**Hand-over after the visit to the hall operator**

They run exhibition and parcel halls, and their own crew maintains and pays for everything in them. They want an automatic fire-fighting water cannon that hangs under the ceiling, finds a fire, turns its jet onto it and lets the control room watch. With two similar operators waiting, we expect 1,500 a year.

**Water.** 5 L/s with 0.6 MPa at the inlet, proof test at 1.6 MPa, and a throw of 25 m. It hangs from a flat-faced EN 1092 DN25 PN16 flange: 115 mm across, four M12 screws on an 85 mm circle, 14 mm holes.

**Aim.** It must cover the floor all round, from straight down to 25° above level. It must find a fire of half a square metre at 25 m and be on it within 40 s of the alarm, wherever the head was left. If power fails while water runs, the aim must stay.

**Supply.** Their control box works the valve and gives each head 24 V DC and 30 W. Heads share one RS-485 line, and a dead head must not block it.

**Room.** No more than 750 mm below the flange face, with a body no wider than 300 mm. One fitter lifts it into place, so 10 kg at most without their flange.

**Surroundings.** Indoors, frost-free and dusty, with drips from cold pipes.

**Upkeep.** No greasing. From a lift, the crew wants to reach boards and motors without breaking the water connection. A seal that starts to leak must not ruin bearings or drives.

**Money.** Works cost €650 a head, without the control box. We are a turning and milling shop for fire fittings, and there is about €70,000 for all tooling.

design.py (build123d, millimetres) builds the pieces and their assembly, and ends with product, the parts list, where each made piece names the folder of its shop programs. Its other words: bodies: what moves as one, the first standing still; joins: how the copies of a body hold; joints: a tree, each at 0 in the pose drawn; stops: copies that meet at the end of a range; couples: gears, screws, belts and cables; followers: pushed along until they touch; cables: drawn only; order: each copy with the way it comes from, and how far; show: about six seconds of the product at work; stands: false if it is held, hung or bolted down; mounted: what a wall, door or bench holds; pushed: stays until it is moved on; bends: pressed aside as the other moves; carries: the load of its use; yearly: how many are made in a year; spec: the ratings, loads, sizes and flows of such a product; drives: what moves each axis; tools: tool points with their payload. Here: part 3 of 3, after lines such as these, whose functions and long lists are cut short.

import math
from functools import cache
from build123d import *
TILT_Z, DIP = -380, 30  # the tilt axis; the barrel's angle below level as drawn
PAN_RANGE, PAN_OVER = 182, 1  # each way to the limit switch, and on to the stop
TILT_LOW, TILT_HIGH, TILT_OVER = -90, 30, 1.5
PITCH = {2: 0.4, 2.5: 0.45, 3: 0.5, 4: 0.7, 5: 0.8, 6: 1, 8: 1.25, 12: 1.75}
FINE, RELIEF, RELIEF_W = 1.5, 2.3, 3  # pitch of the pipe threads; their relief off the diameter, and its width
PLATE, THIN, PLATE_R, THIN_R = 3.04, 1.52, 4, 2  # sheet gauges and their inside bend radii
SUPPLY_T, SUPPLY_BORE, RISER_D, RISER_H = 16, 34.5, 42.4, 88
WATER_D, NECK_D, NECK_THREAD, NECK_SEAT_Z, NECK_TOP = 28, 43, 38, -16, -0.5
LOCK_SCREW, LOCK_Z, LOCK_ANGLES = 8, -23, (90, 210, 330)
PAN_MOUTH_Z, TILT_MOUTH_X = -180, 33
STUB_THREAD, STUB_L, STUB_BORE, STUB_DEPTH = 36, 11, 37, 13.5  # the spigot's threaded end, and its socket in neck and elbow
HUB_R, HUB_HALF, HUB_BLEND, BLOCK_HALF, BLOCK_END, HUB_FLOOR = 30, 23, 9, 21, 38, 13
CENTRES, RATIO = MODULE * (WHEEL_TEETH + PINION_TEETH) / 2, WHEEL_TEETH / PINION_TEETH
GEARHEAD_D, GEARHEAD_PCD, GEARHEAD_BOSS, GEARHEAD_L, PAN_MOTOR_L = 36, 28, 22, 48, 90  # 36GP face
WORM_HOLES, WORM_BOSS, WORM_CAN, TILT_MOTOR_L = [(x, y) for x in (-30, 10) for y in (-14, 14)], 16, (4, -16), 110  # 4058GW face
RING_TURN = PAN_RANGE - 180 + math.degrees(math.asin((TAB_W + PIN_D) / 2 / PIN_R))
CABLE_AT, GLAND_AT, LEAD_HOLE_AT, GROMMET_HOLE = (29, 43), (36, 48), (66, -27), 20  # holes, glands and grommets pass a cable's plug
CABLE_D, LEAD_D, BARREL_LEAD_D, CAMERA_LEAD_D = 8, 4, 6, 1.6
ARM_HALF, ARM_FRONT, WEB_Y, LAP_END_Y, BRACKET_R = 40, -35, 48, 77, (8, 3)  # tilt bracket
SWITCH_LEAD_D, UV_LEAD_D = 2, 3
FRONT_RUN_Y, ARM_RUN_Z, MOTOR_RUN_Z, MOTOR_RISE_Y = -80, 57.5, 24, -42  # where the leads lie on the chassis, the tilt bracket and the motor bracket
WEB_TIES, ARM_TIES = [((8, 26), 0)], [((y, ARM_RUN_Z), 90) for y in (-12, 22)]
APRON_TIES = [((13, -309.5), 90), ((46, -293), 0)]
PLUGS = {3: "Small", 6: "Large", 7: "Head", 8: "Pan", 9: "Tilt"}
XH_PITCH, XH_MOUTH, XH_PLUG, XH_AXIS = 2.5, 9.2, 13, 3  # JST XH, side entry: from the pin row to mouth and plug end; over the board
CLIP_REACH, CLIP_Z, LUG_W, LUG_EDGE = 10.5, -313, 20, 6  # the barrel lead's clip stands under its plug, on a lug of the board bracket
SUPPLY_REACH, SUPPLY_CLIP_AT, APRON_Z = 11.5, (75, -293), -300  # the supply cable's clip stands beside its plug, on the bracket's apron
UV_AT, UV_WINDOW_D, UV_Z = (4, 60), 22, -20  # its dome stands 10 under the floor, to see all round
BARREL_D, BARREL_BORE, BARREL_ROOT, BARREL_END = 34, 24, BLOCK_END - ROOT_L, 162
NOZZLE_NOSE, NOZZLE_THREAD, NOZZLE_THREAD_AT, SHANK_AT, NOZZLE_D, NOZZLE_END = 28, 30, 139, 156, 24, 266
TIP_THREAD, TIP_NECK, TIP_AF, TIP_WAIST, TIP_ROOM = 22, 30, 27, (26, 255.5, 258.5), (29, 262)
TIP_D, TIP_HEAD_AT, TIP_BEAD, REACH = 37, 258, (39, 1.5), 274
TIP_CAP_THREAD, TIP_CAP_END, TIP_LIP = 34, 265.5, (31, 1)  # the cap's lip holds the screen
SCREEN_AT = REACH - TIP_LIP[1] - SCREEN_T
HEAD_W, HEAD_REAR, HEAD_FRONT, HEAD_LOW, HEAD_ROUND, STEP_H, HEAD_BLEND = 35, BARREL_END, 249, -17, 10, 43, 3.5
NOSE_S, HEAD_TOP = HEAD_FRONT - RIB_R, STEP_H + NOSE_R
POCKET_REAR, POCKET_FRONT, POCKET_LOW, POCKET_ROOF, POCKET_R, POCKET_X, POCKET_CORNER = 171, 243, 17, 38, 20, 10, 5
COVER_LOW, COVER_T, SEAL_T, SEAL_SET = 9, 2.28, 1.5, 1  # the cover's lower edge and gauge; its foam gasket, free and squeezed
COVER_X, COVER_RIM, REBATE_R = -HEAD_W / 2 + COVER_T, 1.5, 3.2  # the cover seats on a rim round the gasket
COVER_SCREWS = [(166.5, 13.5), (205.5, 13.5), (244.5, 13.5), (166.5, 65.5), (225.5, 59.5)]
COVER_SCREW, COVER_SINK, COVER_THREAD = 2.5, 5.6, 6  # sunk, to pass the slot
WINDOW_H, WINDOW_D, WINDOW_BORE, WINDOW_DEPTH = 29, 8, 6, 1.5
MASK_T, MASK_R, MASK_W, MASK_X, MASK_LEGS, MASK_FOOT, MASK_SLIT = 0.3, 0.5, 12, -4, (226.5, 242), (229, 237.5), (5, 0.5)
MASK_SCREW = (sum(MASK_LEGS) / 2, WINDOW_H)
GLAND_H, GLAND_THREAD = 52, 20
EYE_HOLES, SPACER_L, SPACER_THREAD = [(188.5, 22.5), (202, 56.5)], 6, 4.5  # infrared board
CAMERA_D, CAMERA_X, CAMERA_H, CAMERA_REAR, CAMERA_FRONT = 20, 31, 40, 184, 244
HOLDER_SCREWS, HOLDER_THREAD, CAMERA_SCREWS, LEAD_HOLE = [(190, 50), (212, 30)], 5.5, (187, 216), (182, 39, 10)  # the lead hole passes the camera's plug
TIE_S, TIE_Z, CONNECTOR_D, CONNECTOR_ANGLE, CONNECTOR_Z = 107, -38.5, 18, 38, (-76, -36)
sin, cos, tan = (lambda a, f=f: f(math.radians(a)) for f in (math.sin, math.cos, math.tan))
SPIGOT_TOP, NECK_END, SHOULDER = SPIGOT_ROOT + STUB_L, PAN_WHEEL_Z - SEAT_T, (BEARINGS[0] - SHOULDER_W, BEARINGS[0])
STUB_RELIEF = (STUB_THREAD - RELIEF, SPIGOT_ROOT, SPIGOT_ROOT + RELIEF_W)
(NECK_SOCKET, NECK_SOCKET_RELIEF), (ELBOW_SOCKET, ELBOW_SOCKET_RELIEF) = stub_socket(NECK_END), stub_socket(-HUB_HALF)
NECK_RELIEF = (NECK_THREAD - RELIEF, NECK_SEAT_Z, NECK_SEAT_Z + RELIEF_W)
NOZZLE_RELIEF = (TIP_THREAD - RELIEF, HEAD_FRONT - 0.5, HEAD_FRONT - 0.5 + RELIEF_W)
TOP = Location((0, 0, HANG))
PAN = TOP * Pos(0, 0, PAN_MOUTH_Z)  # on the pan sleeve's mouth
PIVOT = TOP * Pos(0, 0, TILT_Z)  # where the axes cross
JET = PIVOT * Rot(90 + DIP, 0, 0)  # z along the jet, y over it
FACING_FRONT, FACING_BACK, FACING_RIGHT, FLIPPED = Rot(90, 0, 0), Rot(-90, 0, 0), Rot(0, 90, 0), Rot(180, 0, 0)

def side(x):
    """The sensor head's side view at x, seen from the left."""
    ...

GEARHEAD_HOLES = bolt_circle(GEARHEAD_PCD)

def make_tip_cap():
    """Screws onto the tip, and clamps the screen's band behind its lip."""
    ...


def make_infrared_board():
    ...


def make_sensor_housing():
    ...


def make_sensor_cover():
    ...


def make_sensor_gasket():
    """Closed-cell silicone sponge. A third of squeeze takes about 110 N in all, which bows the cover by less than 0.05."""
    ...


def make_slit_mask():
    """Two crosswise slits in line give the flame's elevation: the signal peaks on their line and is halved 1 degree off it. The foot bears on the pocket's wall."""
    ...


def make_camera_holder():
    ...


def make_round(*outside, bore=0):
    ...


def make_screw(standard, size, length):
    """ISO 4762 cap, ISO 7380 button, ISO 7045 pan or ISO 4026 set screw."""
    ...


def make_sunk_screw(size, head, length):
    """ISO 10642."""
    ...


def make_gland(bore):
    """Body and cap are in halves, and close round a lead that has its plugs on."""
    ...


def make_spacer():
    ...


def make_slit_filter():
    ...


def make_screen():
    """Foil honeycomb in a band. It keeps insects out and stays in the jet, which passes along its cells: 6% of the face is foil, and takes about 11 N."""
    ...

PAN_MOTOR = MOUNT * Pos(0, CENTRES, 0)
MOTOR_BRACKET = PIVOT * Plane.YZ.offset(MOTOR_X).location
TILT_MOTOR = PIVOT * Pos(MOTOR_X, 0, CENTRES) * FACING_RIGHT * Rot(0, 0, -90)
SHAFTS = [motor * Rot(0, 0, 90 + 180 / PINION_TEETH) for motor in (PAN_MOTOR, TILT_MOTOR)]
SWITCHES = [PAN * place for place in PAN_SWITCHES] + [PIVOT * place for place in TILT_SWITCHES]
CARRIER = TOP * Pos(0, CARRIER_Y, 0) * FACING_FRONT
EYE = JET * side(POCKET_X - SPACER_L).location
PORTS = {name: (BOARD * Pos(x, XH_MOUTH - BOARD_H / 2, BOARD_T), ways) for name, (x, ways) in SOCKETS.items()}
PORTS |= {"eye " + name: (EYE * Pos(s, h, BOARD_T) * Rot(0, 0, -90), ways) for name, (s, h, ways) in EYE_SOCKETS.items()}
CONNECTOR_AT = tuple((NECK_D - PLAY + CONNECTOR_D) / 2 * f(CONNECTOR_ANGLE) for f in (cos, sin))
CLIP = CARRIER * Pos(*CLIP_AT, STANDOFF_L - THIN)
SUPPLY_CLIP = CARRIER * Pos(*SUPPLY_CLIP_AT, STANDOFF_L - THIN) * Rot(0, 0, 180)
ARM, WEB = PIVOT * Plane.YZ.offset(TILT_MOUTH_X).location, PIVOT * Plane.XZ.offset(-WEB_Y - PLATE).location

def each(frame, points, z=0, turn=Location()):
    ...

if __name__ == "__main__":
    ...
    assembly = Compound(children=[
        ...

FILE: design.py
        JET * Pos(0, 0, SCREEN_AT) * make_screen(),  # Screen-1
        JET * make_tip_cap(),  # Tip cap-1
        JET * make_sensor_housing(),  # Sensor housing-1
        JET * Pos(0, GLAND_H, HEAD_REAR) * FLIPPED * make_gland(BARREL_LEAD_D),  # Sensor gland-1
        JET * make_slit_mask(),  # Slit mask-1
        JET * side(POCKET_X - MASK_T).location * Pos(*MASK_SCREW, 0) * make_screw(7045, 3, 4),  # Mask screw-1
        JET * Pos(0, WINDOW_H, HEAD_FRONT - WINDOW_DEPTH) * make_round((WINDOW_D - 0.2, 0), (WINDOW_D - 0.2, 1)),  # Window filter-1
        JET * side(0).location * Pos(NOSE_S, STEP_H, 0) * Rot(0, 0, 10) * make_slit_filter(),  # Slit filter-1
        *[place * make_spacer() for place in each(EYE, EYE_HOLES, -SPACER_L)],  # Spacer
        EYE * make_infrared_board(),  # Infrared board-1
        JET * side(COVER_X + (SEAL_T + SEAL_SET) / 2).location * make_sensor_gasket(),  # Sensor gasket-1
        JET * side(COVER_X).location * make_sensor_cover(),  # Sensor cover-1
        *[place * make_sunk_screw(COVER_SCREW, COVER_SINK, 8) for place in each(JET * side(-HEAD_W / 2).location, COVER_SCREWS)],  # Cover screw
        JET * make_camera_holder(),  # Camera holder-1
        JET * side(HEAD_W / 2).location * Pos(*LEAD_HOLE[:2], 0) * make_round((LEAD_HOLE[2], -3), (LEAD_HOLE[2], 0), (LEAD_HOLE[2] + 1.2, 1.5), (LEAD_HOLE[2] + 1.2, HEAD_W / 2 - POCKET_X), bore=CAMERA_LEAD_D),  # Lead plug-1
        *[place * make_round((7, 0), (7, 0.5), bore=3.2) for place in each(JET * side(POCKET_X).location, HOLDER_SCREWS)],  # Seal washer
        *[place * make_screw(7380, 3, 12) for place in each(JET * side(POCKET_X).location, HOLDER_SCREWS, 0.5)],  # Holder screw
        JET * Pos(CAMERA_X, CAMERA_H, 0) * make_round((CAMERA_D - 0.1, CAMERA_REAR), (CAMERA_D - 0.1, CAMERA_FRONT - 1), (CAMERA_D - 2, CAMERA_FRONT), (CAMERA_D - 5, CAMERA_FRONT), (CAMERA_D - 6, CAMERA_FRONT - 0.6)),  # Camera-1
        *[JET * Pos(CAMERA_X + CAMERA_D / 2 - 0.05 + 6, CAMERA_H, s) * FACING_RIGHT * make_screw(7045, 2.5, 6) for s in CAMERA_SCREWS],  # Camera screw
    ])


def copies(piece, *numbers):
    return [f"{piece}-{n}" for n in numbers]


def thread(d, start, end, pitch=None, male=False):
    return {"male": male, "d": d, "pitch": pitch or PITCH[d], "from": list(start), "to": list(end)}


def pipe_thread(d, start, end, male=False):
    return thread(d, (0, 0, start), (0, 0, end), FINE, male)


def made(name, material, finish, *threads):
    return {name: {"folder": name.lower().replace(" ", "_"), "material": material, "finish": finish} | ({"threads": list(threads)} if threads else {})}


def standard(**names):
    return {name.replace("_", " "): {"bought": what, "finish": {"ORING": "black rubber", "NYLON": "white plastic"}.get(what.split()[0], "stainless steel")} for name, what in names.items()}


def bought(name, what, material, finish, grams, **more):
    return {name: {"bought": what, "material": material, "finish": finish, "grams": grams, **more}}


def spot(frame, *point):
    return [round(v, 2) for v in (frame * Pos(*point)).position]


def heading(frame, *way):
    return [round(v, 4) for v in (frame * Pos(*way)).position - frame.position]

ALLOY, SHEET_ALLOY, GREY = "aluminium 6061-T6", "aluminium 5052-H32", "#b4b7ba plastic"
PAN_GEARMOTOR = "36GP-3530 DC gear motor 24 V 12 W, 264:1 planetary gearbox, 18 rpm, 2 N m, with Hall encoder; 8 mm D-shaft in two ball bearings"
TILT_GEARMOTOR = "4058GW-31ZY DC gear motor 24 V 12 W, 500:1 self-locking worm gearbox, 10 rpm, 2 N m, with Hall encoder; 8 x 25 D-shaft in two ball bearings"
BEARING = "deep-groove ball bearing 61908-2RS, 40 x 62 x 12, stainless, sealed and greased for life"
SPLIT_GLAND = "split cable gland M20 x 1.5, for leads with plugs"
MICROSWITCH = "SS-01GL microswitch with hinge lever, gold contacts, 1 mA at 5 V to 0.1 A at 30 V"
PIECES = {
    **made("Inlet flange", ALLOY, "aluminium", pipe_thread(NECK_THREAD, NECK_RELIEF[2], 0)),
    **made("Neck", ALLOY, "aluminium", pipe_thread(NECK_THREAD, NECK_RELIEF[2], NECK_TOP, True), pipe_thread(STUB_THREAD, NECK_END + RELIEF_W, NECK_SOCKET_RELIEF[1])),
    **made("Rain cap", ALLOY, "aluminium"),
    **made("Swivel sleeve", ALLOY, "#3c3c3e anodised aluminium"),
    **made("Spigot", "stainless steel 304", "stainless steel", pipe_thread(STUB_THREAD, STUB_RELIEF[2], SPIGOT_TOP, True)),
    **made("Seal bush", ALLOY, "#3c3c3e anodised aluminium"),
    **made("Inlet bend", "aluminium A356", "black paint"),
    **made("Outlet elbow", ALLOY, "#3c3c3e anodised aluminium", pipe_thread(STUB_THREAD, RELIEF_W - HUB_HALF, ELBOW_SOCKET_RELIEF[1])),
    **made("Barrel", ALLOY, "#6c6c6e anodised aluminium", pipe_thread(NOZZLE_THREAD, NOZZLE_THREAD_AT, BARREL_END)),
    **made("Flow straightener", "acetal (POM)", "white plastic"),
    **made("Nozzle", ALLOY, "aluminium", pipe_thread(NOZZLE_THREAD, NOZZLE_THREAD_AT, SHANK_AT, True), pipe_thread(TIP_THREAD, NOZZLE_RELIEF[2], NOZZLE_END, True)),
    **made("Nozzle tip", ALLOY, "aluminium", pipe_thread(TIP_THREAD, HEAD_FRONT, TIP_ROOM[1]), pipe_thread(TIP_CAP_THREAD, TIP_WAIST[2], TIP_CAP_END, True)),
    **made("Tip cap", ALLOY, "aluminium", pipe_thread(TIP_CAP_THREAD, TIP_HEAD_AT, TIP_CAP_END)),
    **made("Gear wheel", "brass C360", "nickel"),
    **made("Pinion", "steel C45", "zinc steel"),
    **made("Stop ring", "mild steel S235", "zinc steel"),
    **made("Chassis", SHEET_ALLOY, "aluminium"),
    **made("Pan motor plate", "mild steel S235", "zinc steel"),
    **made("Nut plate", "mild steel S235", "zinc steel"),
    **made("Tilt bracket", "mild steel S235", "zinc steel"),
    **made("Motor bracket", "mild steel S235", "zinc steel"),
    **made("Board bracket", SHEET_ALLOY, "aluminium"),
    **made("Main board", "FR4", "green plastic"),
    **made("Infrared board", "FR4", "green plastic"),
    **made("Board cover", "ABS V0", "#a8a07e plastic"),
    **made("Shell", "ABS V0", GREY),
    **made("Lid", "ABS V0", GREY),
    **made("Sensor housing", ALLOY, "aluminium"),
    **made("Sensor cover", SHEET_ALLOY, "aluminium"),
    **made("Sensor gasket", "foam", "light grey rubber"),
    **made("Slit mask", "stainless steel 304", "blackened steel"),
    **made("Camera holder", ALLOY, "aluminium"),
    # Screws are A2 stainless. Rings are nitrile, and their grooves are packed with silicone grease. All threads in metal are set with medium thread-locker; the screws at lid and shell have a nylon patch.
    **standard(Flange_screw="ISO4762 M12x30", Collar_screw="ISO4026 M8x10", Foot_screw="ISO4762 M5x20", Mouth_screw="ISO7380 M5x12", Wheel_screw="ISO7380 M4x14", Barrel_screw="ISO4762 M4x16", Dowel="ISO2338 3x10",
               Neck_ring="ORING 35.5x2", Cap_ring="ORING 42.5x2", Foot_ring="ORING 41x2.5", Pressure_ring="ORING 35.5x2.65", Barrel_ring="ORING 24x2", Nozzle_ring="ORING 25.3x1.5", Stub_ring="ORING 33.5x2",
               Post_screw="ISO7380 M5x12", Post_nut="CLINCH M5", Plate_washer="ISO7089 M5", Plate_screw="ISO4762 M5x16", Pan_motor_screw="ISO7380 M3x8",
               Lap_washer="ISO7089 M4", Lap_screw="ISO4762 M4x10", Lap_nut="CLINCH M4", Clip_screw="ISO7045 M3x6", Tilt_motor_screw="ISO7380 M4x8",
               Pinion_screw="ISO4026 M4x5", Switch_screw="ISO4762 M2x12", UV_screw="ISO7045 M3x6", Clinch_nut="CLINCH M4", Bracket_screw="ISO7380 M4x8", Standoff="STANDOFF M3x8", Cover_nut="CLINCH M3",
               Board_screw="ISO7045 M3x6", Lid_screw="ISO7045 M4x10", Shell_screw="ISO7380 M4x10", Mask_screw="ISO7045 M3x4", Cover_screw="ISO10642 M2.5x8", Seal_washer="NYLON M3", Holder_screw="ISO7380 M3x12", Camera_screw="ISO7045 M2.5x6"),
    "Lid insert": {"bought": "INSERT M4x8"},
    **bought("Supply gland", SPLIT_GLAND, "PA6", "black plastic", 10, threads=[pipe_thread(GLAND_THREAD, 0, -8, True)]),
    **bought("Bearing inner ring", BEARING, "stainless steel 420", "stainless steel", 37),
    **bought("Bearing outer ring", BEARING, "stainless steel 420", "stainless steel", 73),
    **bought("Trunnion bush", "flanged polymer plain bearing 12 x 14 x 5", "acetal (POM)", "dark grey plastic", 0.5),
    **bought("Glide washer", "PTFE thrust washer 40 x 48 x 0.5", "PTFE", "white plastic", 0.6),
    **bought("Plate spacer", "spacer bush 10 x 5.2 x 7", "stainless steel 303", "stainless steel", 3.2),
    **bought("Supply flange", "EN 1092-1 DN25 PN16 flange on its riser", "mild steel S235", "#14398a paint", 1380),
    **bought("Flange gasket", "EN 1514-1 DN25 PN16 full-face gasket 115 x 34 x 2, nitrile-bound cellulose fibre", "cellulose fibre", "dark grey plastic", 22),
    **bought("Supply connector", "GX16 6-way cable coupling, 5 A", "zinc", "chrome", 35),
    **bought("Neck tie", "cable tie 3.6 x 200", "PA6", "white plastic", 1, flexible=True),
    **bought("Barrel tie", "cable tie 2.5 x 150", "PA6", "white plastic", 0.5, flexible=True),
    **bought("Shell lanyard", "coiled lanyard, 18 turns of 1 mm nylon cord, 15 across, with a snap hook of 1 mm stainless wire and a cord loop", "PA6", "black plastic", 1.5, flexible=True),
    **{name: piece for where in ("Chassis", "Web", "Loom", "Apron") for name, piece in bought(f"{where} tie", "cable tie 2.5 x 100", "PA6", "black plastic", 0.2, flexible=True).items()},
    **bought("Pan motor", PAN_GEARMOTOR, "mild steel S235", "zinc steel", 340, threads=[thread(3, (x, y, 0), (x, y, -6)) for x, y in GEARHEAD_HOLES]),
    **bought("Pan motor shaft", PAN_GEARMOTOR, "steel C45", "steel", 13),
    **bought("Tilt motor", TILT_GEARMOTOR, "zinc", "zinc steel", 380, threads=[thread(4, (x, y, 0), (x, y, -8)) for x, y in WORM_HOLES]),
    **bought("Tilt motor shaft", TILT_GEARMOTOR, "steel C45", "steel", 14),
    **bought("Limit switch", MICROSWITCH, "PBT-GF30", "black plastic", 1.6),
    **bought("Switch lever", MICROSWITCH, "stainless spring steel 301", "stainless steel", 0.2, flexible=True),
    **bought("UV sensor", "UV flame sensor module, R2868 tube with driver, 12 V 0.05 W, potted", "PC", "black plastic", 32),
    **{name: piece for ways, size in PLUGS.items() for name, piece in (
        bought(f"{size} socket", f"JST XH header S{ways}B-XH-A, 3 A", "PA6", "white plastic", ways / 6) | bought(f"{size} plug", f"JST XH plug XHP-{ways} with crimp contacts, 3 A", "PA6", "white plastic", ways / 7.5)).items()},
    **bought("Gland nut", "gland lock nut M20 x 1.5", "PA6", "black plastic", 1.6, threads=[pipe_thread(GLAND_THREAD, 0, 5)]),
    **bought("Grommet", "slit cable grommet 7 x 20 x 3, tight on an 8 mm cable", "rubber EPDM", "black rubber", 2.2),
    **bought("Lead plug", "split sealing insert for a 10 mm hole and a 1.6 mm lead", "silicone", "light grey rubber", 0.8),
    **bought("Lead clip", "P-clip for 6 mm cable, M3", "PA6", "black plastic", 0.5),
    **bought("Supply clip", "P-clip for 8 mm cable, M3", "PA6", "black plastic", 0.6),
    **bought("Pan pin", "hardened dowel pin ISO 8734 5 x 18, C1", "stainless steel 420", "stainless steel", 2.7),
    **bought("Tilt pin", "hardened dowel pin ISO 8734 5 x 26, C1", "stainless steel 420", "stainless steel", 3.9),
    **bought("Stop post", "spacer bush 8 x 5.2 x 7", "stainless steel 303", "stainless steel", 1.6),
    **bought("Sensor gland", SPLIT_GLAND, "PA6", "white plastic", 10, threads=[pipe_thread(GLAND_THREAD, 0, -8, True)]),
    **bought("Screen", "stainless honeycomb disc 32.3 x 4, 2.5 mm cells of 0.08 foil, banded", "stainless steel 304", "stainless steel", 3.4),
    **bought("Window filter", "infrared filter glass 7.8 x 1", "glass", "#2a2420 plastic", 0.1),
    **bought("Slit filter", "infrared filter film 24 x 8 x 0.4", "PC", "black plastic", 0.1, flexible=True),
    **bought("Spacer", "hexagon spacer M3 x 6, male-female", "brass C360", "brass", 1, threads=[thread(3, (0, 0, 0), (0, 0, -4), male=True), thread(3, (0, 0, SPACER_L), (0, 0, 0.8))]),
    **bought("Camera", "bullet camera 20 x 60, composite video, 12 V 1 W, IP67", ALLOY, "black paint", 40),
}

JET_WAY = heading(JET, 0, 0, 1)
ABOVE, BELOW, LEFT, RIGHT, FRONT, BACK = [0, 0, 1], [0, 0, -1], [-1, 0, 0], [1, 0, 0], [0, -1, 0], [0, 1, 0]
HEAD_LEFT, HEAD_RIGHT, HEAD_BEHIND = LEFT, RIGHT, heading(JET, 0, 0, -1)


def run(piece, first, last):
    return copies(piece, *range(first, last + 1))


def put(names, way=None, travel=40, **more):
    return {"put": [names] if isinstance(names, str) else names, **({"from": way, "travel": travel} if way else {}), **more}


def group(name, way, travel, *steps):
    return [{"group": name, "steps": list(steps)}, put("@" + name, way, travel)]


def bearing(*numbers):
    return copies("Bearing inner ring", *numbers) + copies("Bearing outer ring", *numbers)


def swivel(n, nose, stub):
    """Both bearings are pressed up to the spigot's shoulder, and the sleeve slides over them."""
    return [put(f"Spigot-{n}"), put(bearing(2 * n - 1), stub), put(bearing(2 * n), nose), put(f"Swivel sleeve-{n}", stub, 70), put(f"Stub ring-{n}", stub, 15)]


def seal(n, way):
    return [put(f"Foot ring-{n}", way), *group(f"seal {n}", way, 20, put(f"Seal bush-{n}"), put(f"Pressure ring-{n}", way, 15))]


def switches(first, way, behind):
    last = first + 1
    return [put([*run("Limit switch", first, last), *run("Switch lever", first, last)], way), put(run("Nut plate", first, last), behind, 15), put(run("Switch screw", 2 * first - 1, 2 * last), way)]


def lead(d, *corners, slack=0):
    """A cable through corners (body, point), each rounded to a little over three diameters; the first few may lie on a slack curve."""
    points = [Vector(p) for _, p in corners]
    ways = [(b - a).normalized() for a, b in zip(points, points[1:])]
    through = [(corners[0][0], points[0], ways[0])]
    for k, ((body, _), point, a, b) in enumerate(zip(corners[1:], points[1:], ways, ways[1:])):
        back = 3.05 * d * tan(a.get_angle(b) / 2)
        through += [(body, point - a * back, a), (body, point + b * back, b)] if k >= slack and back > 0.1 else [(body, point, (a + b).normalized())]
    through.append((corners[-1][0], points[-1], ways[-1]))
    return {"d": d, "finish": "black rubber", "through": [[body, [round(v, 2) for v in p], [round(v, 3) for v in way]] for body, p, way in through]}


def on(body, *points, frame=TOP):
    return [(body, spot(frame, *p)) for p in points]


def into(port, straight, aside=0, body="head"):
    """The last two corners of a lead, in line with its plug."""
    return on(body, (aside, -XH_PLUG - straight, XH_AXIS), (aside, -XH_PLUG, XH_AXIS), frame=PORTS[port][0])


def from_switch(k, straight):
    return on("head", (0.8, -5.9, 0), (0.8, -5.9 - straight, 0), frame=SWITCHES[k])


def on_arm(d, across, *places):
    """Corners of a lead that lies on the tilt bracket's tab."""
    return on("head", *[(y, ARM_RUN_Z + across, d / 2) for y in places], frame=ARM)


def up_motor_bracket(d, across, start, end):
    """Corners of a lead in the tilt loom: forward under the gearbox from start, if it has one, and up the bracket's front edge."""
    y, z = MOTOR_RISE_Y + across, MOTOR_RUN_Z + across
    return on("head", *([(start, z, -d / 2)] if start else []), (y, z, -d / 2), (y, end, -d / 2), frame=MOTOR_BRACKET)


def behind_apron(d, tie, *points):
    """Corners of a lead on the back of the board bracket, measured from one of its ties."""
    (x, z), _ = APRON_TIES[tie]
    return on("head", *[(x + dx, z + dz, -THIN - d / 2) for dx, dz in points], frame=CARRIER)


def in_supply_clip(*drops):
    return on("head", *[(-SUPPLY_REACH, drop, CABLE_D / 2 + 1) for drop in drops], frame=SUPPLY_CLIP)


(HOLE_X, HOLE_Y), LEAD_H = LEAD_HOLE_AT, (BARREL_D + BARREL_LEAD_D) / 2
WEB_RUN, FRONT_RUN = (WEB_TIES[0][0][0], WEB_Y + PLATE + UV_LEAD_D / 2), (FRONT_RUN_Y, PAN_MOUTH_Z + PLATE + SWITCH_LEAD_D / 2)
CABLES = [
    # The supply cable's sheath runs from the gland into its clip and ends there; only its limp cores go on, in a drip loop, to the plug on J1.
    lead(CABLE_D, *on("base", (*CONNECTOR_AT, CONNECTOR_Z[0]), (*CONNECTOR_AT, CONNECTOR_Z[0] - 3), (44, 11, -101), (70, -14, -117), (56, -70, -130)),
         *on("head", (12, -114, -140), (-26, -76, -131), (-43, 0, -97), (-26, 48, -84), (-8, 52, -86), (*CABLE_AT, -90), (*CABLE_AT, -150), (*GLAND_AT, -164), (*GLAND_AT, -237), (94, 34, -244)),
         *in_supply_clip(-37, 5), slack=9),
    lead(LEAD_D, *in_supply_clip(5, 22), *into("supply", 15.2)),
    # The pan motor's lead and the UV lead are tied behind the tilt bracket's tab, with no slack.
    lead(LEAD_D, *on("head", (0, 0, -PAN_MOTOR_L), (0, 0, -PAN_MOTOR_L - 20), frame=PAN_MOTOR), *on_arm(LEAD_D, -1.5, 60), *into("pan", 24.2, 2)),
    lead(UV_LEAD_D, *on("head", (UV_AT[0], UV_AT[1] + 3, UV_Z - 8), (UV_AT[0], UV_AT[1] + 3, -12), (*WEB_RUN, 8), (*WEB_RUN, ARM_RUN_Z + 2), frame=PIVOT), *on_arm(UV_LEAD_D, 2, 44, -29),
         *behind_apron(UV_LEAD_D, 0, (22, 0), (-11, 0)), *into("uv", 9.7)),
    lead(SWITCH_LEAD_D, *from_switch(0, 12), *on("head", (HOLE_X - 1.5, HOLE_Y, -166), (HOLE_X - 1.5, HOLE_Y, -200)), *behind_apron(SWITCH_LEAD_D, 1, (-1.2, 14), (-1.2, -16)), *into("pan", 9.2, 6)),
    lead(SWITCH_LEAD_D, *from_switch(1, 12), *on("head", (-46, *FRONT_RUN), (70, *FRONT_RUN), (HOLE_X + 1.5, HOLE_Y, -166), (HOLE_X + 1.5, HOLE_Y, -200)),
         *behind_apron(SWITCH_LEAD_D, 1, (1.2, 14), (1.2, -16)), *into("pan", 9.2, 8.5)),
    # The tilt motor's lead and both switches' leads are tied to the outer face of the motor bracket.
    lead(LEAD_D, *on("head", *[(7 - TILT_MOTOR_L, WORM_CAN[0] + drop, WORM_CAN[1]) for drop in (15, 29)], frame=TILT_MOTOR), *up_motor_bracket(LEAD_D, 2, 36, 54), *into("tilt", 8, -7)),
    lead(SWITCH_LEAD_D, *from_switch(2, 12), *up_motor_bracket(SWITCH_LEAD_D, -3, None, 51), *into("tilt", 12, 0)),
    lead(SWITCH_LEAD_D, *from_switch(3, 12), *up_motor_bracket(SWITCH_LEAD_D, -1, 48, 52), *into("tilt", 10, -2.5)),
    # From its clip the barrel lead hangs in a loop to the right, long enough for the barrel straight down.
    lead(BARREL_LEAD_D, into("head", 0)[1], *on("head", (-CLIP_REACH, -15, BARREL_LEAD_D / 2 + 1), frame=CLIP), *on("head", (70, -72, -366)),
         *on("barrel", (64, 6, 62), (0, LEAD_H + 1.5, 56), (0, LEAD_H, 112.5), (0, GLAND_H, 117), (0, GLAND_H, HEAD_REAR + 6), frame=JET), *into("eye head", 4, body="barrel")),
    lead(CAMERA_LEAD_D, *on("barrel", *[(x, LEAD_HOLE[1], s) for x, s in ((CAMERA_X, CAMERA_REAR), (CAMERA_X, 178.8), (25.5, 179.4), (22, LEAD_HOLE[0]), (6, LEAD_HOLE[0]))], frame=JET), *into("eye camera", 6, body="barrel")),
]

MAIN_PORTS = [f"{size} {{}}-1" for size in PLUGS.values()]
MAIN_SOCKETS, MAIN_PLUGS = ([name.format(half) for name in MAIN_PORTS] for half in ("socket", "plug"))
LEAD_TIES = {tie: sheet for sheet, ties in (("Chassis-1", run("Chassis tie", 1, 2)), ("Tilt bracket-1", ["Web tie-1", *run("Loom tie", 1, 2)]), ("Motor bracket-1", run("Loom tie", 3, 4)),
                                            ("Board bracket-1", run("Apron tie", 1, 2))) for tie in ties}
ORDER = [
    put("Inlet bend-1"), put("Dowel-3", ABOVE, 15), put("Dowel-4", LEFT, 15), *seal(1, ABOVE), *seal(2, LEFT),
    *group("pan unit", ABOVE, 110, *swivel(1, BELOW, ABOVE),
           *group("chassis", ABOVE, 60, put("Chassis-1"), put(run("Clinch nut", 3, 4), LEFT, 15), put(run("Clinch nut", 5, 6), RIGHT, 15), put(run("Post nut", 1, 5), BELOW, 15),
                  *switches(1, ABOVE, BELOW), put([*run("Stop post", 1, 2), "Grommet-1"], ABOVE), put(run("Post screw", 1, 2), ABOVE), put("Supply gland-1", BELOW), put("Gland nut-1", ABOVE)),
           put(run("Mouth screw", 1, 4), ABOVE), put("Glide washer-1", ABOVE), put("Stop ring-1", ABOVE), put("Neck-1", ABOVE)),
    put(run("Foot screw", 1, 4), BELOW),
    put(run("Plate spacer", 1, 3), ABOVE),
    *group("pan drive", ABOVE, 220, put("Pan motor plate-1"), put(["Pan motor-1", "Pan motor shaft-1"], BELOW), put(run("Pan motor screw", 1, 4), ABOVE), put("Pinion-1", ABOVE),
           put("Pinion screw-1", heading(SHAFTS[0], 1, 0, 0), 15)),
    *group("pan wheel", ABOVE, 190, put("Gear wheel-1"), put("Pan pin-1", BELOW)), put(run("Wheel screw", 1, 4), ABOVE),
    # With the wheel in place, the pan drive is slid to a backlash of 0.16 and screwed down
    put(run("Plate washer", 1, 3), ABOVE), put(run("Plate screw", 1, 3), ABOVE),
    *group("tilt unit", LEFT, 130, *swivel(2, RIGHT, LEFT),
           *group("tilt bracket", LEFT, 60, put("Tilt bracket-1"), put(run("Lap nut", 1, 2), RIGHT, 15)), put(run("Mouth screw", 5, 8), LEFT),
           *group("elbow", LEFT, 80, put("Outlet elbow-1"), put("Dowel-1", JET_WAY, 15), put("Gear wheel-2", LEFT), put("Tilt pin-1", LEFT), put(run("Wheel screw", 5, 8), LEFT))),
    put(run("Foot screw", 5, 8), RIGHT),
    *group("tilt drive", LEFT, 60, put("Motor bracket-1"), put("Trunnion bush-1", RIGHT, 15), put(["Tilt motor-1", "Tilt motor shaft-1"], LEFT), put(run("Tilt motor screw", 1, 4), RIGHT), put("Pinion-2", RIGHT),
           put("Pinion screw-2", heading(SHAFTS[1], 1, 0, 0), 15), *switches(3, LEFT, RIGHT)),
    put(run("Lap washer", 1, 2), LEFT), put(run("Lap screw", 1, 2), LEFT), put("UV sensor-1", BACK), put(run("UV screw", 1, 2), BACK),
    *group("board box", FRONT, 80, put("Board bracket-1"), put(run("Clinch nut", 1, 2), BELOW, 15), put([*run("Standoff", 1, 7), *run("Cover nut", 1, 2)], BACK, 15),
           *group("main board", FRONT, 30, put("Main board-1"), put(MAIN_SOCKETS, FRONT, 15)),
           put(run("Board screw", 1, 5), FRONT), put("Board cover-1", FRONT), put(run("Board screw", 8, 9), FRONT)),
    put(run("Bracket screw", 1, 2), ABOVE), put(MAIN_PLUGS, BELOW, 12),
    *group("lid", ABOVE, 190, put("Lid-1"), put(run("Lid insert", 1, 4), BELOW, 15), put("Grommet-2", ABOVE, 15)),
    put(run("Lid screw", 1, 4), BELOW),
    *group("cap", ABOVE, 150, put("Rain cap-1"), put("Cap ring-1", ABOVE, 15)),
    put("Neck ring-1", ABOVE, 25), put("Inlet flange-1", ABOVE, 50), *(put(f"Collar screw-{k + 1}", [cos(a), sin(a), 0], 20) for k, a in enumerate(LOCK_ANGLES)),
    put("Supply connector-1", [cos(CONNECTOR_ANGLE), sin(CONNECTOR_ANGLE), 0]), put("Neck tie-1", in_place="tied"),
    put(["Lead clip-1", "Supply clip-1"], FRONT, 15), put(run("Clip screw", 1, 2), FRONT, 15), put(list(LEAD_TIES), in_place="tied"),
    # The lanyard is hooked in while the shell is still low, and draws itself up
    put("Shell-1", BELOW, 320), put("Shell lanyard-1", in_place="tied"), put(run("Shell screw", 1, 2), RIGHT, 20), put(run("Shell screw", 3, 4), LEFT, 20),
    put("Barrel ring-1", JET_WAY, 130),
    *group("barrel", JET_WAY, 130, put("Barrel-1"), put("Flow straightener-1", JET_WAY, 70), *group("nozzle", JET_WAY, 40, put("Nozzle-1"), put("Nozzle ring-1", HEAD_BEHIND, 10))),
    put(run("Barrel screw", 1, 4), JET_WAY, 130),
    *group("sensor head", JET_WAY, 150, put("Sensor housing-1"), put("Dowel-2", HEAD_BEHIND, 15), put("Window filter-1", JET_WAY, 10), put(["Slit filter-1", "Slit mask-1"], HEAD_LEFT), put("Mask screw-1", HEAD_LEFT),
           *group("camera", HEAD_RIGHT, 20, put("Camera holder-1"), put("Camera-1", JET_WAY, 50), put(run("Camera screw", 1, 2), HEAD_RIGHT, 15)),
           put([*run("Seal washer", 1, 2), *run("Spacer", 1, 2), "Lead plug-1"], HEAD_LEFT, 50), put(run("Holder screw", 1, 2), HEAD_LEFT, 50), put("Sensor gland-1", HEAD_BEHIND, 20),
           *group("infrared board", HEAD_LEFT, 30, put("Infrared board-1"), put(["Small socket-2", "Large socket-2"], HEAD_LEFT, 15), put(["Small plug-2", "Large plug-2"], HEAD_BEHIND, 20)),
           put(run("Board screw", 6, 7), HEAD_LEFT), put("Sensor gasket-1", HEAD_LEFT), put("Sensor cover-1", HEAD_LEFT), put(run("Cover screw", 1, 5), HEAD_LEFT)),
    put("Nozzle tip-1", JET_WAY), *group("tip cap", JET_WAY, 20, put("Tip cap-1"), put("Screen-1", HEAD_BEHIND, 20)), put("Barrel tie-1", in_place="tied"),
    put("Flange gasket-1", ABOVE), put("Supply flange-1", ABOVE), put(run("Flange screw", 1, 4), ABOVE),
]

HEAD = ["Inlet bend-1", *run("Dowel", 3, 4), *run("Swivel sleeve", 1, 2), *run("Seal bush", 1, 2), *run("Foot ring", 1, 2), *run("Pressure ring", 1, 2), *run("Bearing outer ring", 1, 4), *run("Foot screw", 1, 8), *run("Mouth screw", 1, 8),
        "Chassis-1", "Glide washer-1", *run("Stop post", 1, 2), *run("Post screw", 1, 2), *run("Post nut", 1, 5), *run("Lap nut", 1, 2), "Lead clip-1", "Supply clip-1", *run("Clip screw", 1, 2), *LEAD_TIES,
        "Pan motor plate-1", *run("Plate spacer", 1, 3), *run("Plate washer", 1, 3), *run("Plate screw", 1, 3), "Pan motor-1", *run("Pan motor screw", 1, 4),
        "Tilt bracket-1", "Motor bracket-1", "Trunnion bush-1", *run("Lap washer", 1, 2), *run("Lap screw", 1, 2), "Tilt motor-1", *run("Tilt motor screw", 1, 4),
        *run("Limit switch", 1, 4), *run("Switch lever", 1, 4), *run("Switch screw", 1, 8), *run("Nut plate", 1, 4), "UV sensor-1", *run("UV screw", 1, 2), "Board bracket-1", *run("Clinch nut", 1, 6), *run("Bracket screw", 1, 2),
        *run("Standoff", 1, 7), *run("Cover nut", 1, 2), "Main board-1", *copies("Board screw", 1, 2, 3, 4, 5, 8, 9), "Board cover-1", *MAIN_SOCKETS, *MAIN_PLUGS,
        "Supply gland-1", "Gland nut-1", *run("Grommet", 1, 2), "Lid-1", *run("Lid insert", 1, 4), *run("Lid screw", 1, 4), "Shell-1", *run("Shell screw", 1, 4), "Shell lanyard-1"]
BARREL = ["Outlet elbow-1", "Spigot-2", "Stub ring-2", *run("Bearing inner ring", 3, 4), "Gear wheel-2", *run("Wheel screw", 5, 8), "Tilt pin-1", "Barrel-1", "Barrel ring-1", *run("Barrel screw", 1, 4), *run("Dowel", 1, 2),
          "Barrel tie-1", "Flow straightener-1", "Nozzle-1", "Nozzle ring-1", "Nozzle tip-1", "Screen-1", "Tip cap-1", "Sensor housing-1", "Sensor gland-1", "Slit mask-1", "Mask screw-1", "Window filter-1", "Slit filter-1",
          *run("Spacer", 1, 2), "Infrared board-1", *run("Board screw", 6, 7), "Small socket-2", "Small plug-2", "Large socket-2", "Large plug-2", "Sensor gasket-1", "Sensor cover-1", *run("Cover screw", 1, 5),
          "Camera holder-1", *run("Holder screw", 1, 2), *run("Seal washer", 1, 2), "Lead plug-1", "Camera-1", *run("Camera screw", 1, 2)]


def hinge(name, base, moves, frame, axis, **more):
    return {"name": name, "type": "hinge", "on": base, "moves": moves, "at": spot(frame, 0, 0, 0), "axis": axis, **more}


def joined(names, to, how):
    return [[name, to, how] for name in names]


product = {
    "name": "Automatic fire-fighting water cannon",
    "yearly": 1500,
    "pieces": PIECES,
    "bodies": {"base": ["Supply flange-1", "Inlet flange-1", "Neck-1", "Spigot-1"], "head": HEAD, "barrel": BARREL, "stop ring": ["Stop ring-1"],
               "pan pinion": ["Pan motor shaft-1", "Pinion-1", "Pinion screw-1"], "tilt pinion": ["Tilt motor shaft-1", "Pinion-2", "Pinion screw-2"]},
    "joins": [["Pan pin-1", "Gear wheel-1", "press"], ["Tilt pin-1", "Gear wheel-2", "press"], ["Flow straightener-1", "Barrel-1", "press"],
              *joined(run("Bearing inner ring", 1, 2), "Spigot-1", "press"), *joined(run("Bearing inner ring", 3, 4), "Spigot-2", "press"),
              ["Trunnion bush-1", "Motor bracket-1", "press"], ["Dowel-1", "Outlet elbow-1", "press"], ["Dowel-2", "Sensor housing-1", "press"], *joined(run("Dowel", 3, 4), "Inlet bend-1", "press"),
              *joined([*run("Clinch nut", 3, 6), *run("Post nut", 1, 5)], "Chassis-1", "press"), *joined(run("Lap nut", 1, 2), "Tilt bracket-1", "press"),
              *joined([*run("Clinch nut", 1, 2), *run("Standoff", 1, 7), *run("Cover nut", 1, 2)], "Board bracket-1", "press"),
              *joined(run("Lid insert", 1, 4), "Lid-1", "press"),  # knurled, and melted in
              ["Cap ring-1", "Neck-1", "press"], ["Lead plug-1", "Sensor housing-1", "press"],  # squeezed rubber that holds by friction
              ["Spigot-1", "Neck-1", "glue"], ["Spigot-2", "Outlet elbow-1", "glue"],  # screwed home on their shoulders at 45 N m, with thread-locker
              ["Grommet-1", "Chassis-1", "snap"], ["Grommet-2", "Lid-1", "snap"],
              *joined(MAIN_SOCKETS, "Main board-1", "solder"), *joined(["Small socket-2", "Large socket-2"], "Infrared board-1", "solder"),
              *([f"{size} plug-{n}", f"{size} socket-{n}", "press"] for size, n in [*((size, 1) for size in PLUGS.values()), ("Small", 2), ("Large", 2)]),  # held by contacts and friction ramps
              *joined(["Window filter-1", "Slit filter-1"], "Sensor housing-1", "glue"),
              *joined(["Neck-1", "Supply connector-1"], "Neck tie-1", "tie"), *joined(["Chassis-1", "Shell-1"], "Shell lanyard-1", "tie"), ["Barrel tie-1", "Barrel-1", "tie"], *([tie, sheet, "tie"] for tie, sheet in LEAD_TIES.items())],
    # Both ranges end at limit switches. Beyond them the stop ring meets a post, and the tilt pin the end of its slot.
    "joints": [hinge("pan", "base", "head", PAN, ABOVE, range=[-PAN_RANGE, PAN_RANGE]),
               hinge("tilt", "head", "barrel", PIVOT, LEFT, range=[TILT_LOW + DIP, TILT_HIGH + DIP]),
               hinge("pan pinion", "head", "pan pinion", PAN_MOTOR, ABOVE), hinge("tilt pinion", "head", "tilt pinion", TILT_MOTOR, LEFT),
               hinge("stop ring", "head", "stop ring", PAN, ABOVE, range=[-RING_TURN - PAN_OVER, RING_TURN + PAN_OVER])],
    "stops": [{"joint": "stop ring", "at": way * (RING_TURN + PAN_OVER), "between": ["Stop ring-1", f"Stop post-{n}"]} for n, way in ((1, 1), (2, -1))],
    "couples": [{"follows": "pan pinion", "drive": "pan", "ratio": RATIO, "between": ["Pinion-1", "Gear wheel-1"]},
                {"follows": "tilt pinion", "drive": "tilt", "ratio": -RATIO, "between": ["Pinion-2", "Gear wheel-2"]}],
    "followers": [{"joint": "stop ring", "between": ["Stop ring-1", "Pan pin-1"], "pushed": True}],
    "bends": [*([lever, "Stop ring-1"] for lever in run("Switch lever", 1, 2)), *([lever, "Tilt pin-1"] for lever in run("Switch lever", 3, 4))],
    # 2 N m at each gearhead through 4:1 at 90%. The bridges' limit of 0.56 A gives 2.8 N m there, which is the peak. The tilt asks 3 N m with its seals' friction.
    "drives": [{"joint": "pan", "by": ["Pan motor-1", "Pan motor shaft-1"], "rated": 7, "peak": 10, "speed": 27},
               {"joint": "tilt", "by": ["Tilt motor-1", "Tilt motor shaft-1"], "rated": 7, "peak": 10, "speed": 15}],
    "tools": [{"on": "Nozzle tip-1", "at": spot(JET, 0, 0, REACH), "payload_kg": 0.1}],  # the water in the barrel
    # Rails, all from the control box (24 V, 5 A) through the GX16 coupling, the supply cable (five cores of 0.34 mm2 and a video coax) and J1:
    #   VM 24 V, 0.56 A peak, as only one axis moves at a time: through the stop button's second contact and fuse F2 to both bridges, so the button cuts both drives.
    #   +24 V, 0.3 A: through fuse F1, clamped at 48 V by D4, to three regulators that bear 72 V or more: U5 (+5 V, 0.6 A: controller, bus, encoders, amplifier),
    #     U6 (+12 V, 0.1 A: the camera alone, through fuse F4) and U7 (12 V, 4 mA: the UV module alone). The controller watches both 12 V rails, and reports a loss as a fault.
    # Pan motor: bridge U2, limited to 0.56 A. Its lead, with the encoder's cores, and both pan switches' leads end in one 8-way plug on J2.
    # Tilt motor, encoder and switches: U3, and one 9-way plug on J3. The switches are normally closed inputs of controller U1, and carry 2.3 mA. UV module: its lead to J5.
    # Infrared board: the barrel lead to J4, two flicker signals about 2.5 V to analogue inputs, with its own fuse F3 on +5 V. Camera: its lead to the infrared board; the video passes on to J1.
    # RS-485: a fail-safe transceiver behind clamp D5, whose driver R27 holds off until the controller sends; the fifth pole of the address switch puts in the terminator, on the last cannon of the bus only.
    # The water valve stands in the supply branch and is worked by the control box. There is no brake coil and no fan: the tilt worm locks itself.
    "cables": CABLES,
    "order": ORDER,
    # The controller moves one axis at a time, to stay within 30 W
    "show": [{"move": {"pan": 52, "tilt": 0}, "seconds": 2}, {"move": {"pan": 52, "tilt": 30}, "seconds": 2}, {"move": {"pan": 0, "tilt": 30}, "seconds": 2}, {"move": {"pan": 0, "tilt": -1}, "seconds": 2.1}],
    "carries": [{"on": ["Nozzle-1"], "newtons": 175, "way": HEAD_BEHIND}],  # recoil
    "stands": False,
    "mounted": ["Supply flange-1"],
    "spec": {"grams": 8700,  # an estimate: 7 kg, and 1.7 for the supply flange with its screws
             "volts": 24, "watts": 30, "mates": [["Inlet flange-1", "PCD 85"]],
             "loads": [{"in": name, "bar": 16} for name in ("Neck-1", "Inlet bend-1", "Barrel-1")],
             "flows": [{"of": "water", "bar": 6, "in": spot(TOP, 0, 0, RISER_H - 5), "out": spot(JET, 0, 0, NOZZLE_END - 3)}]},
}
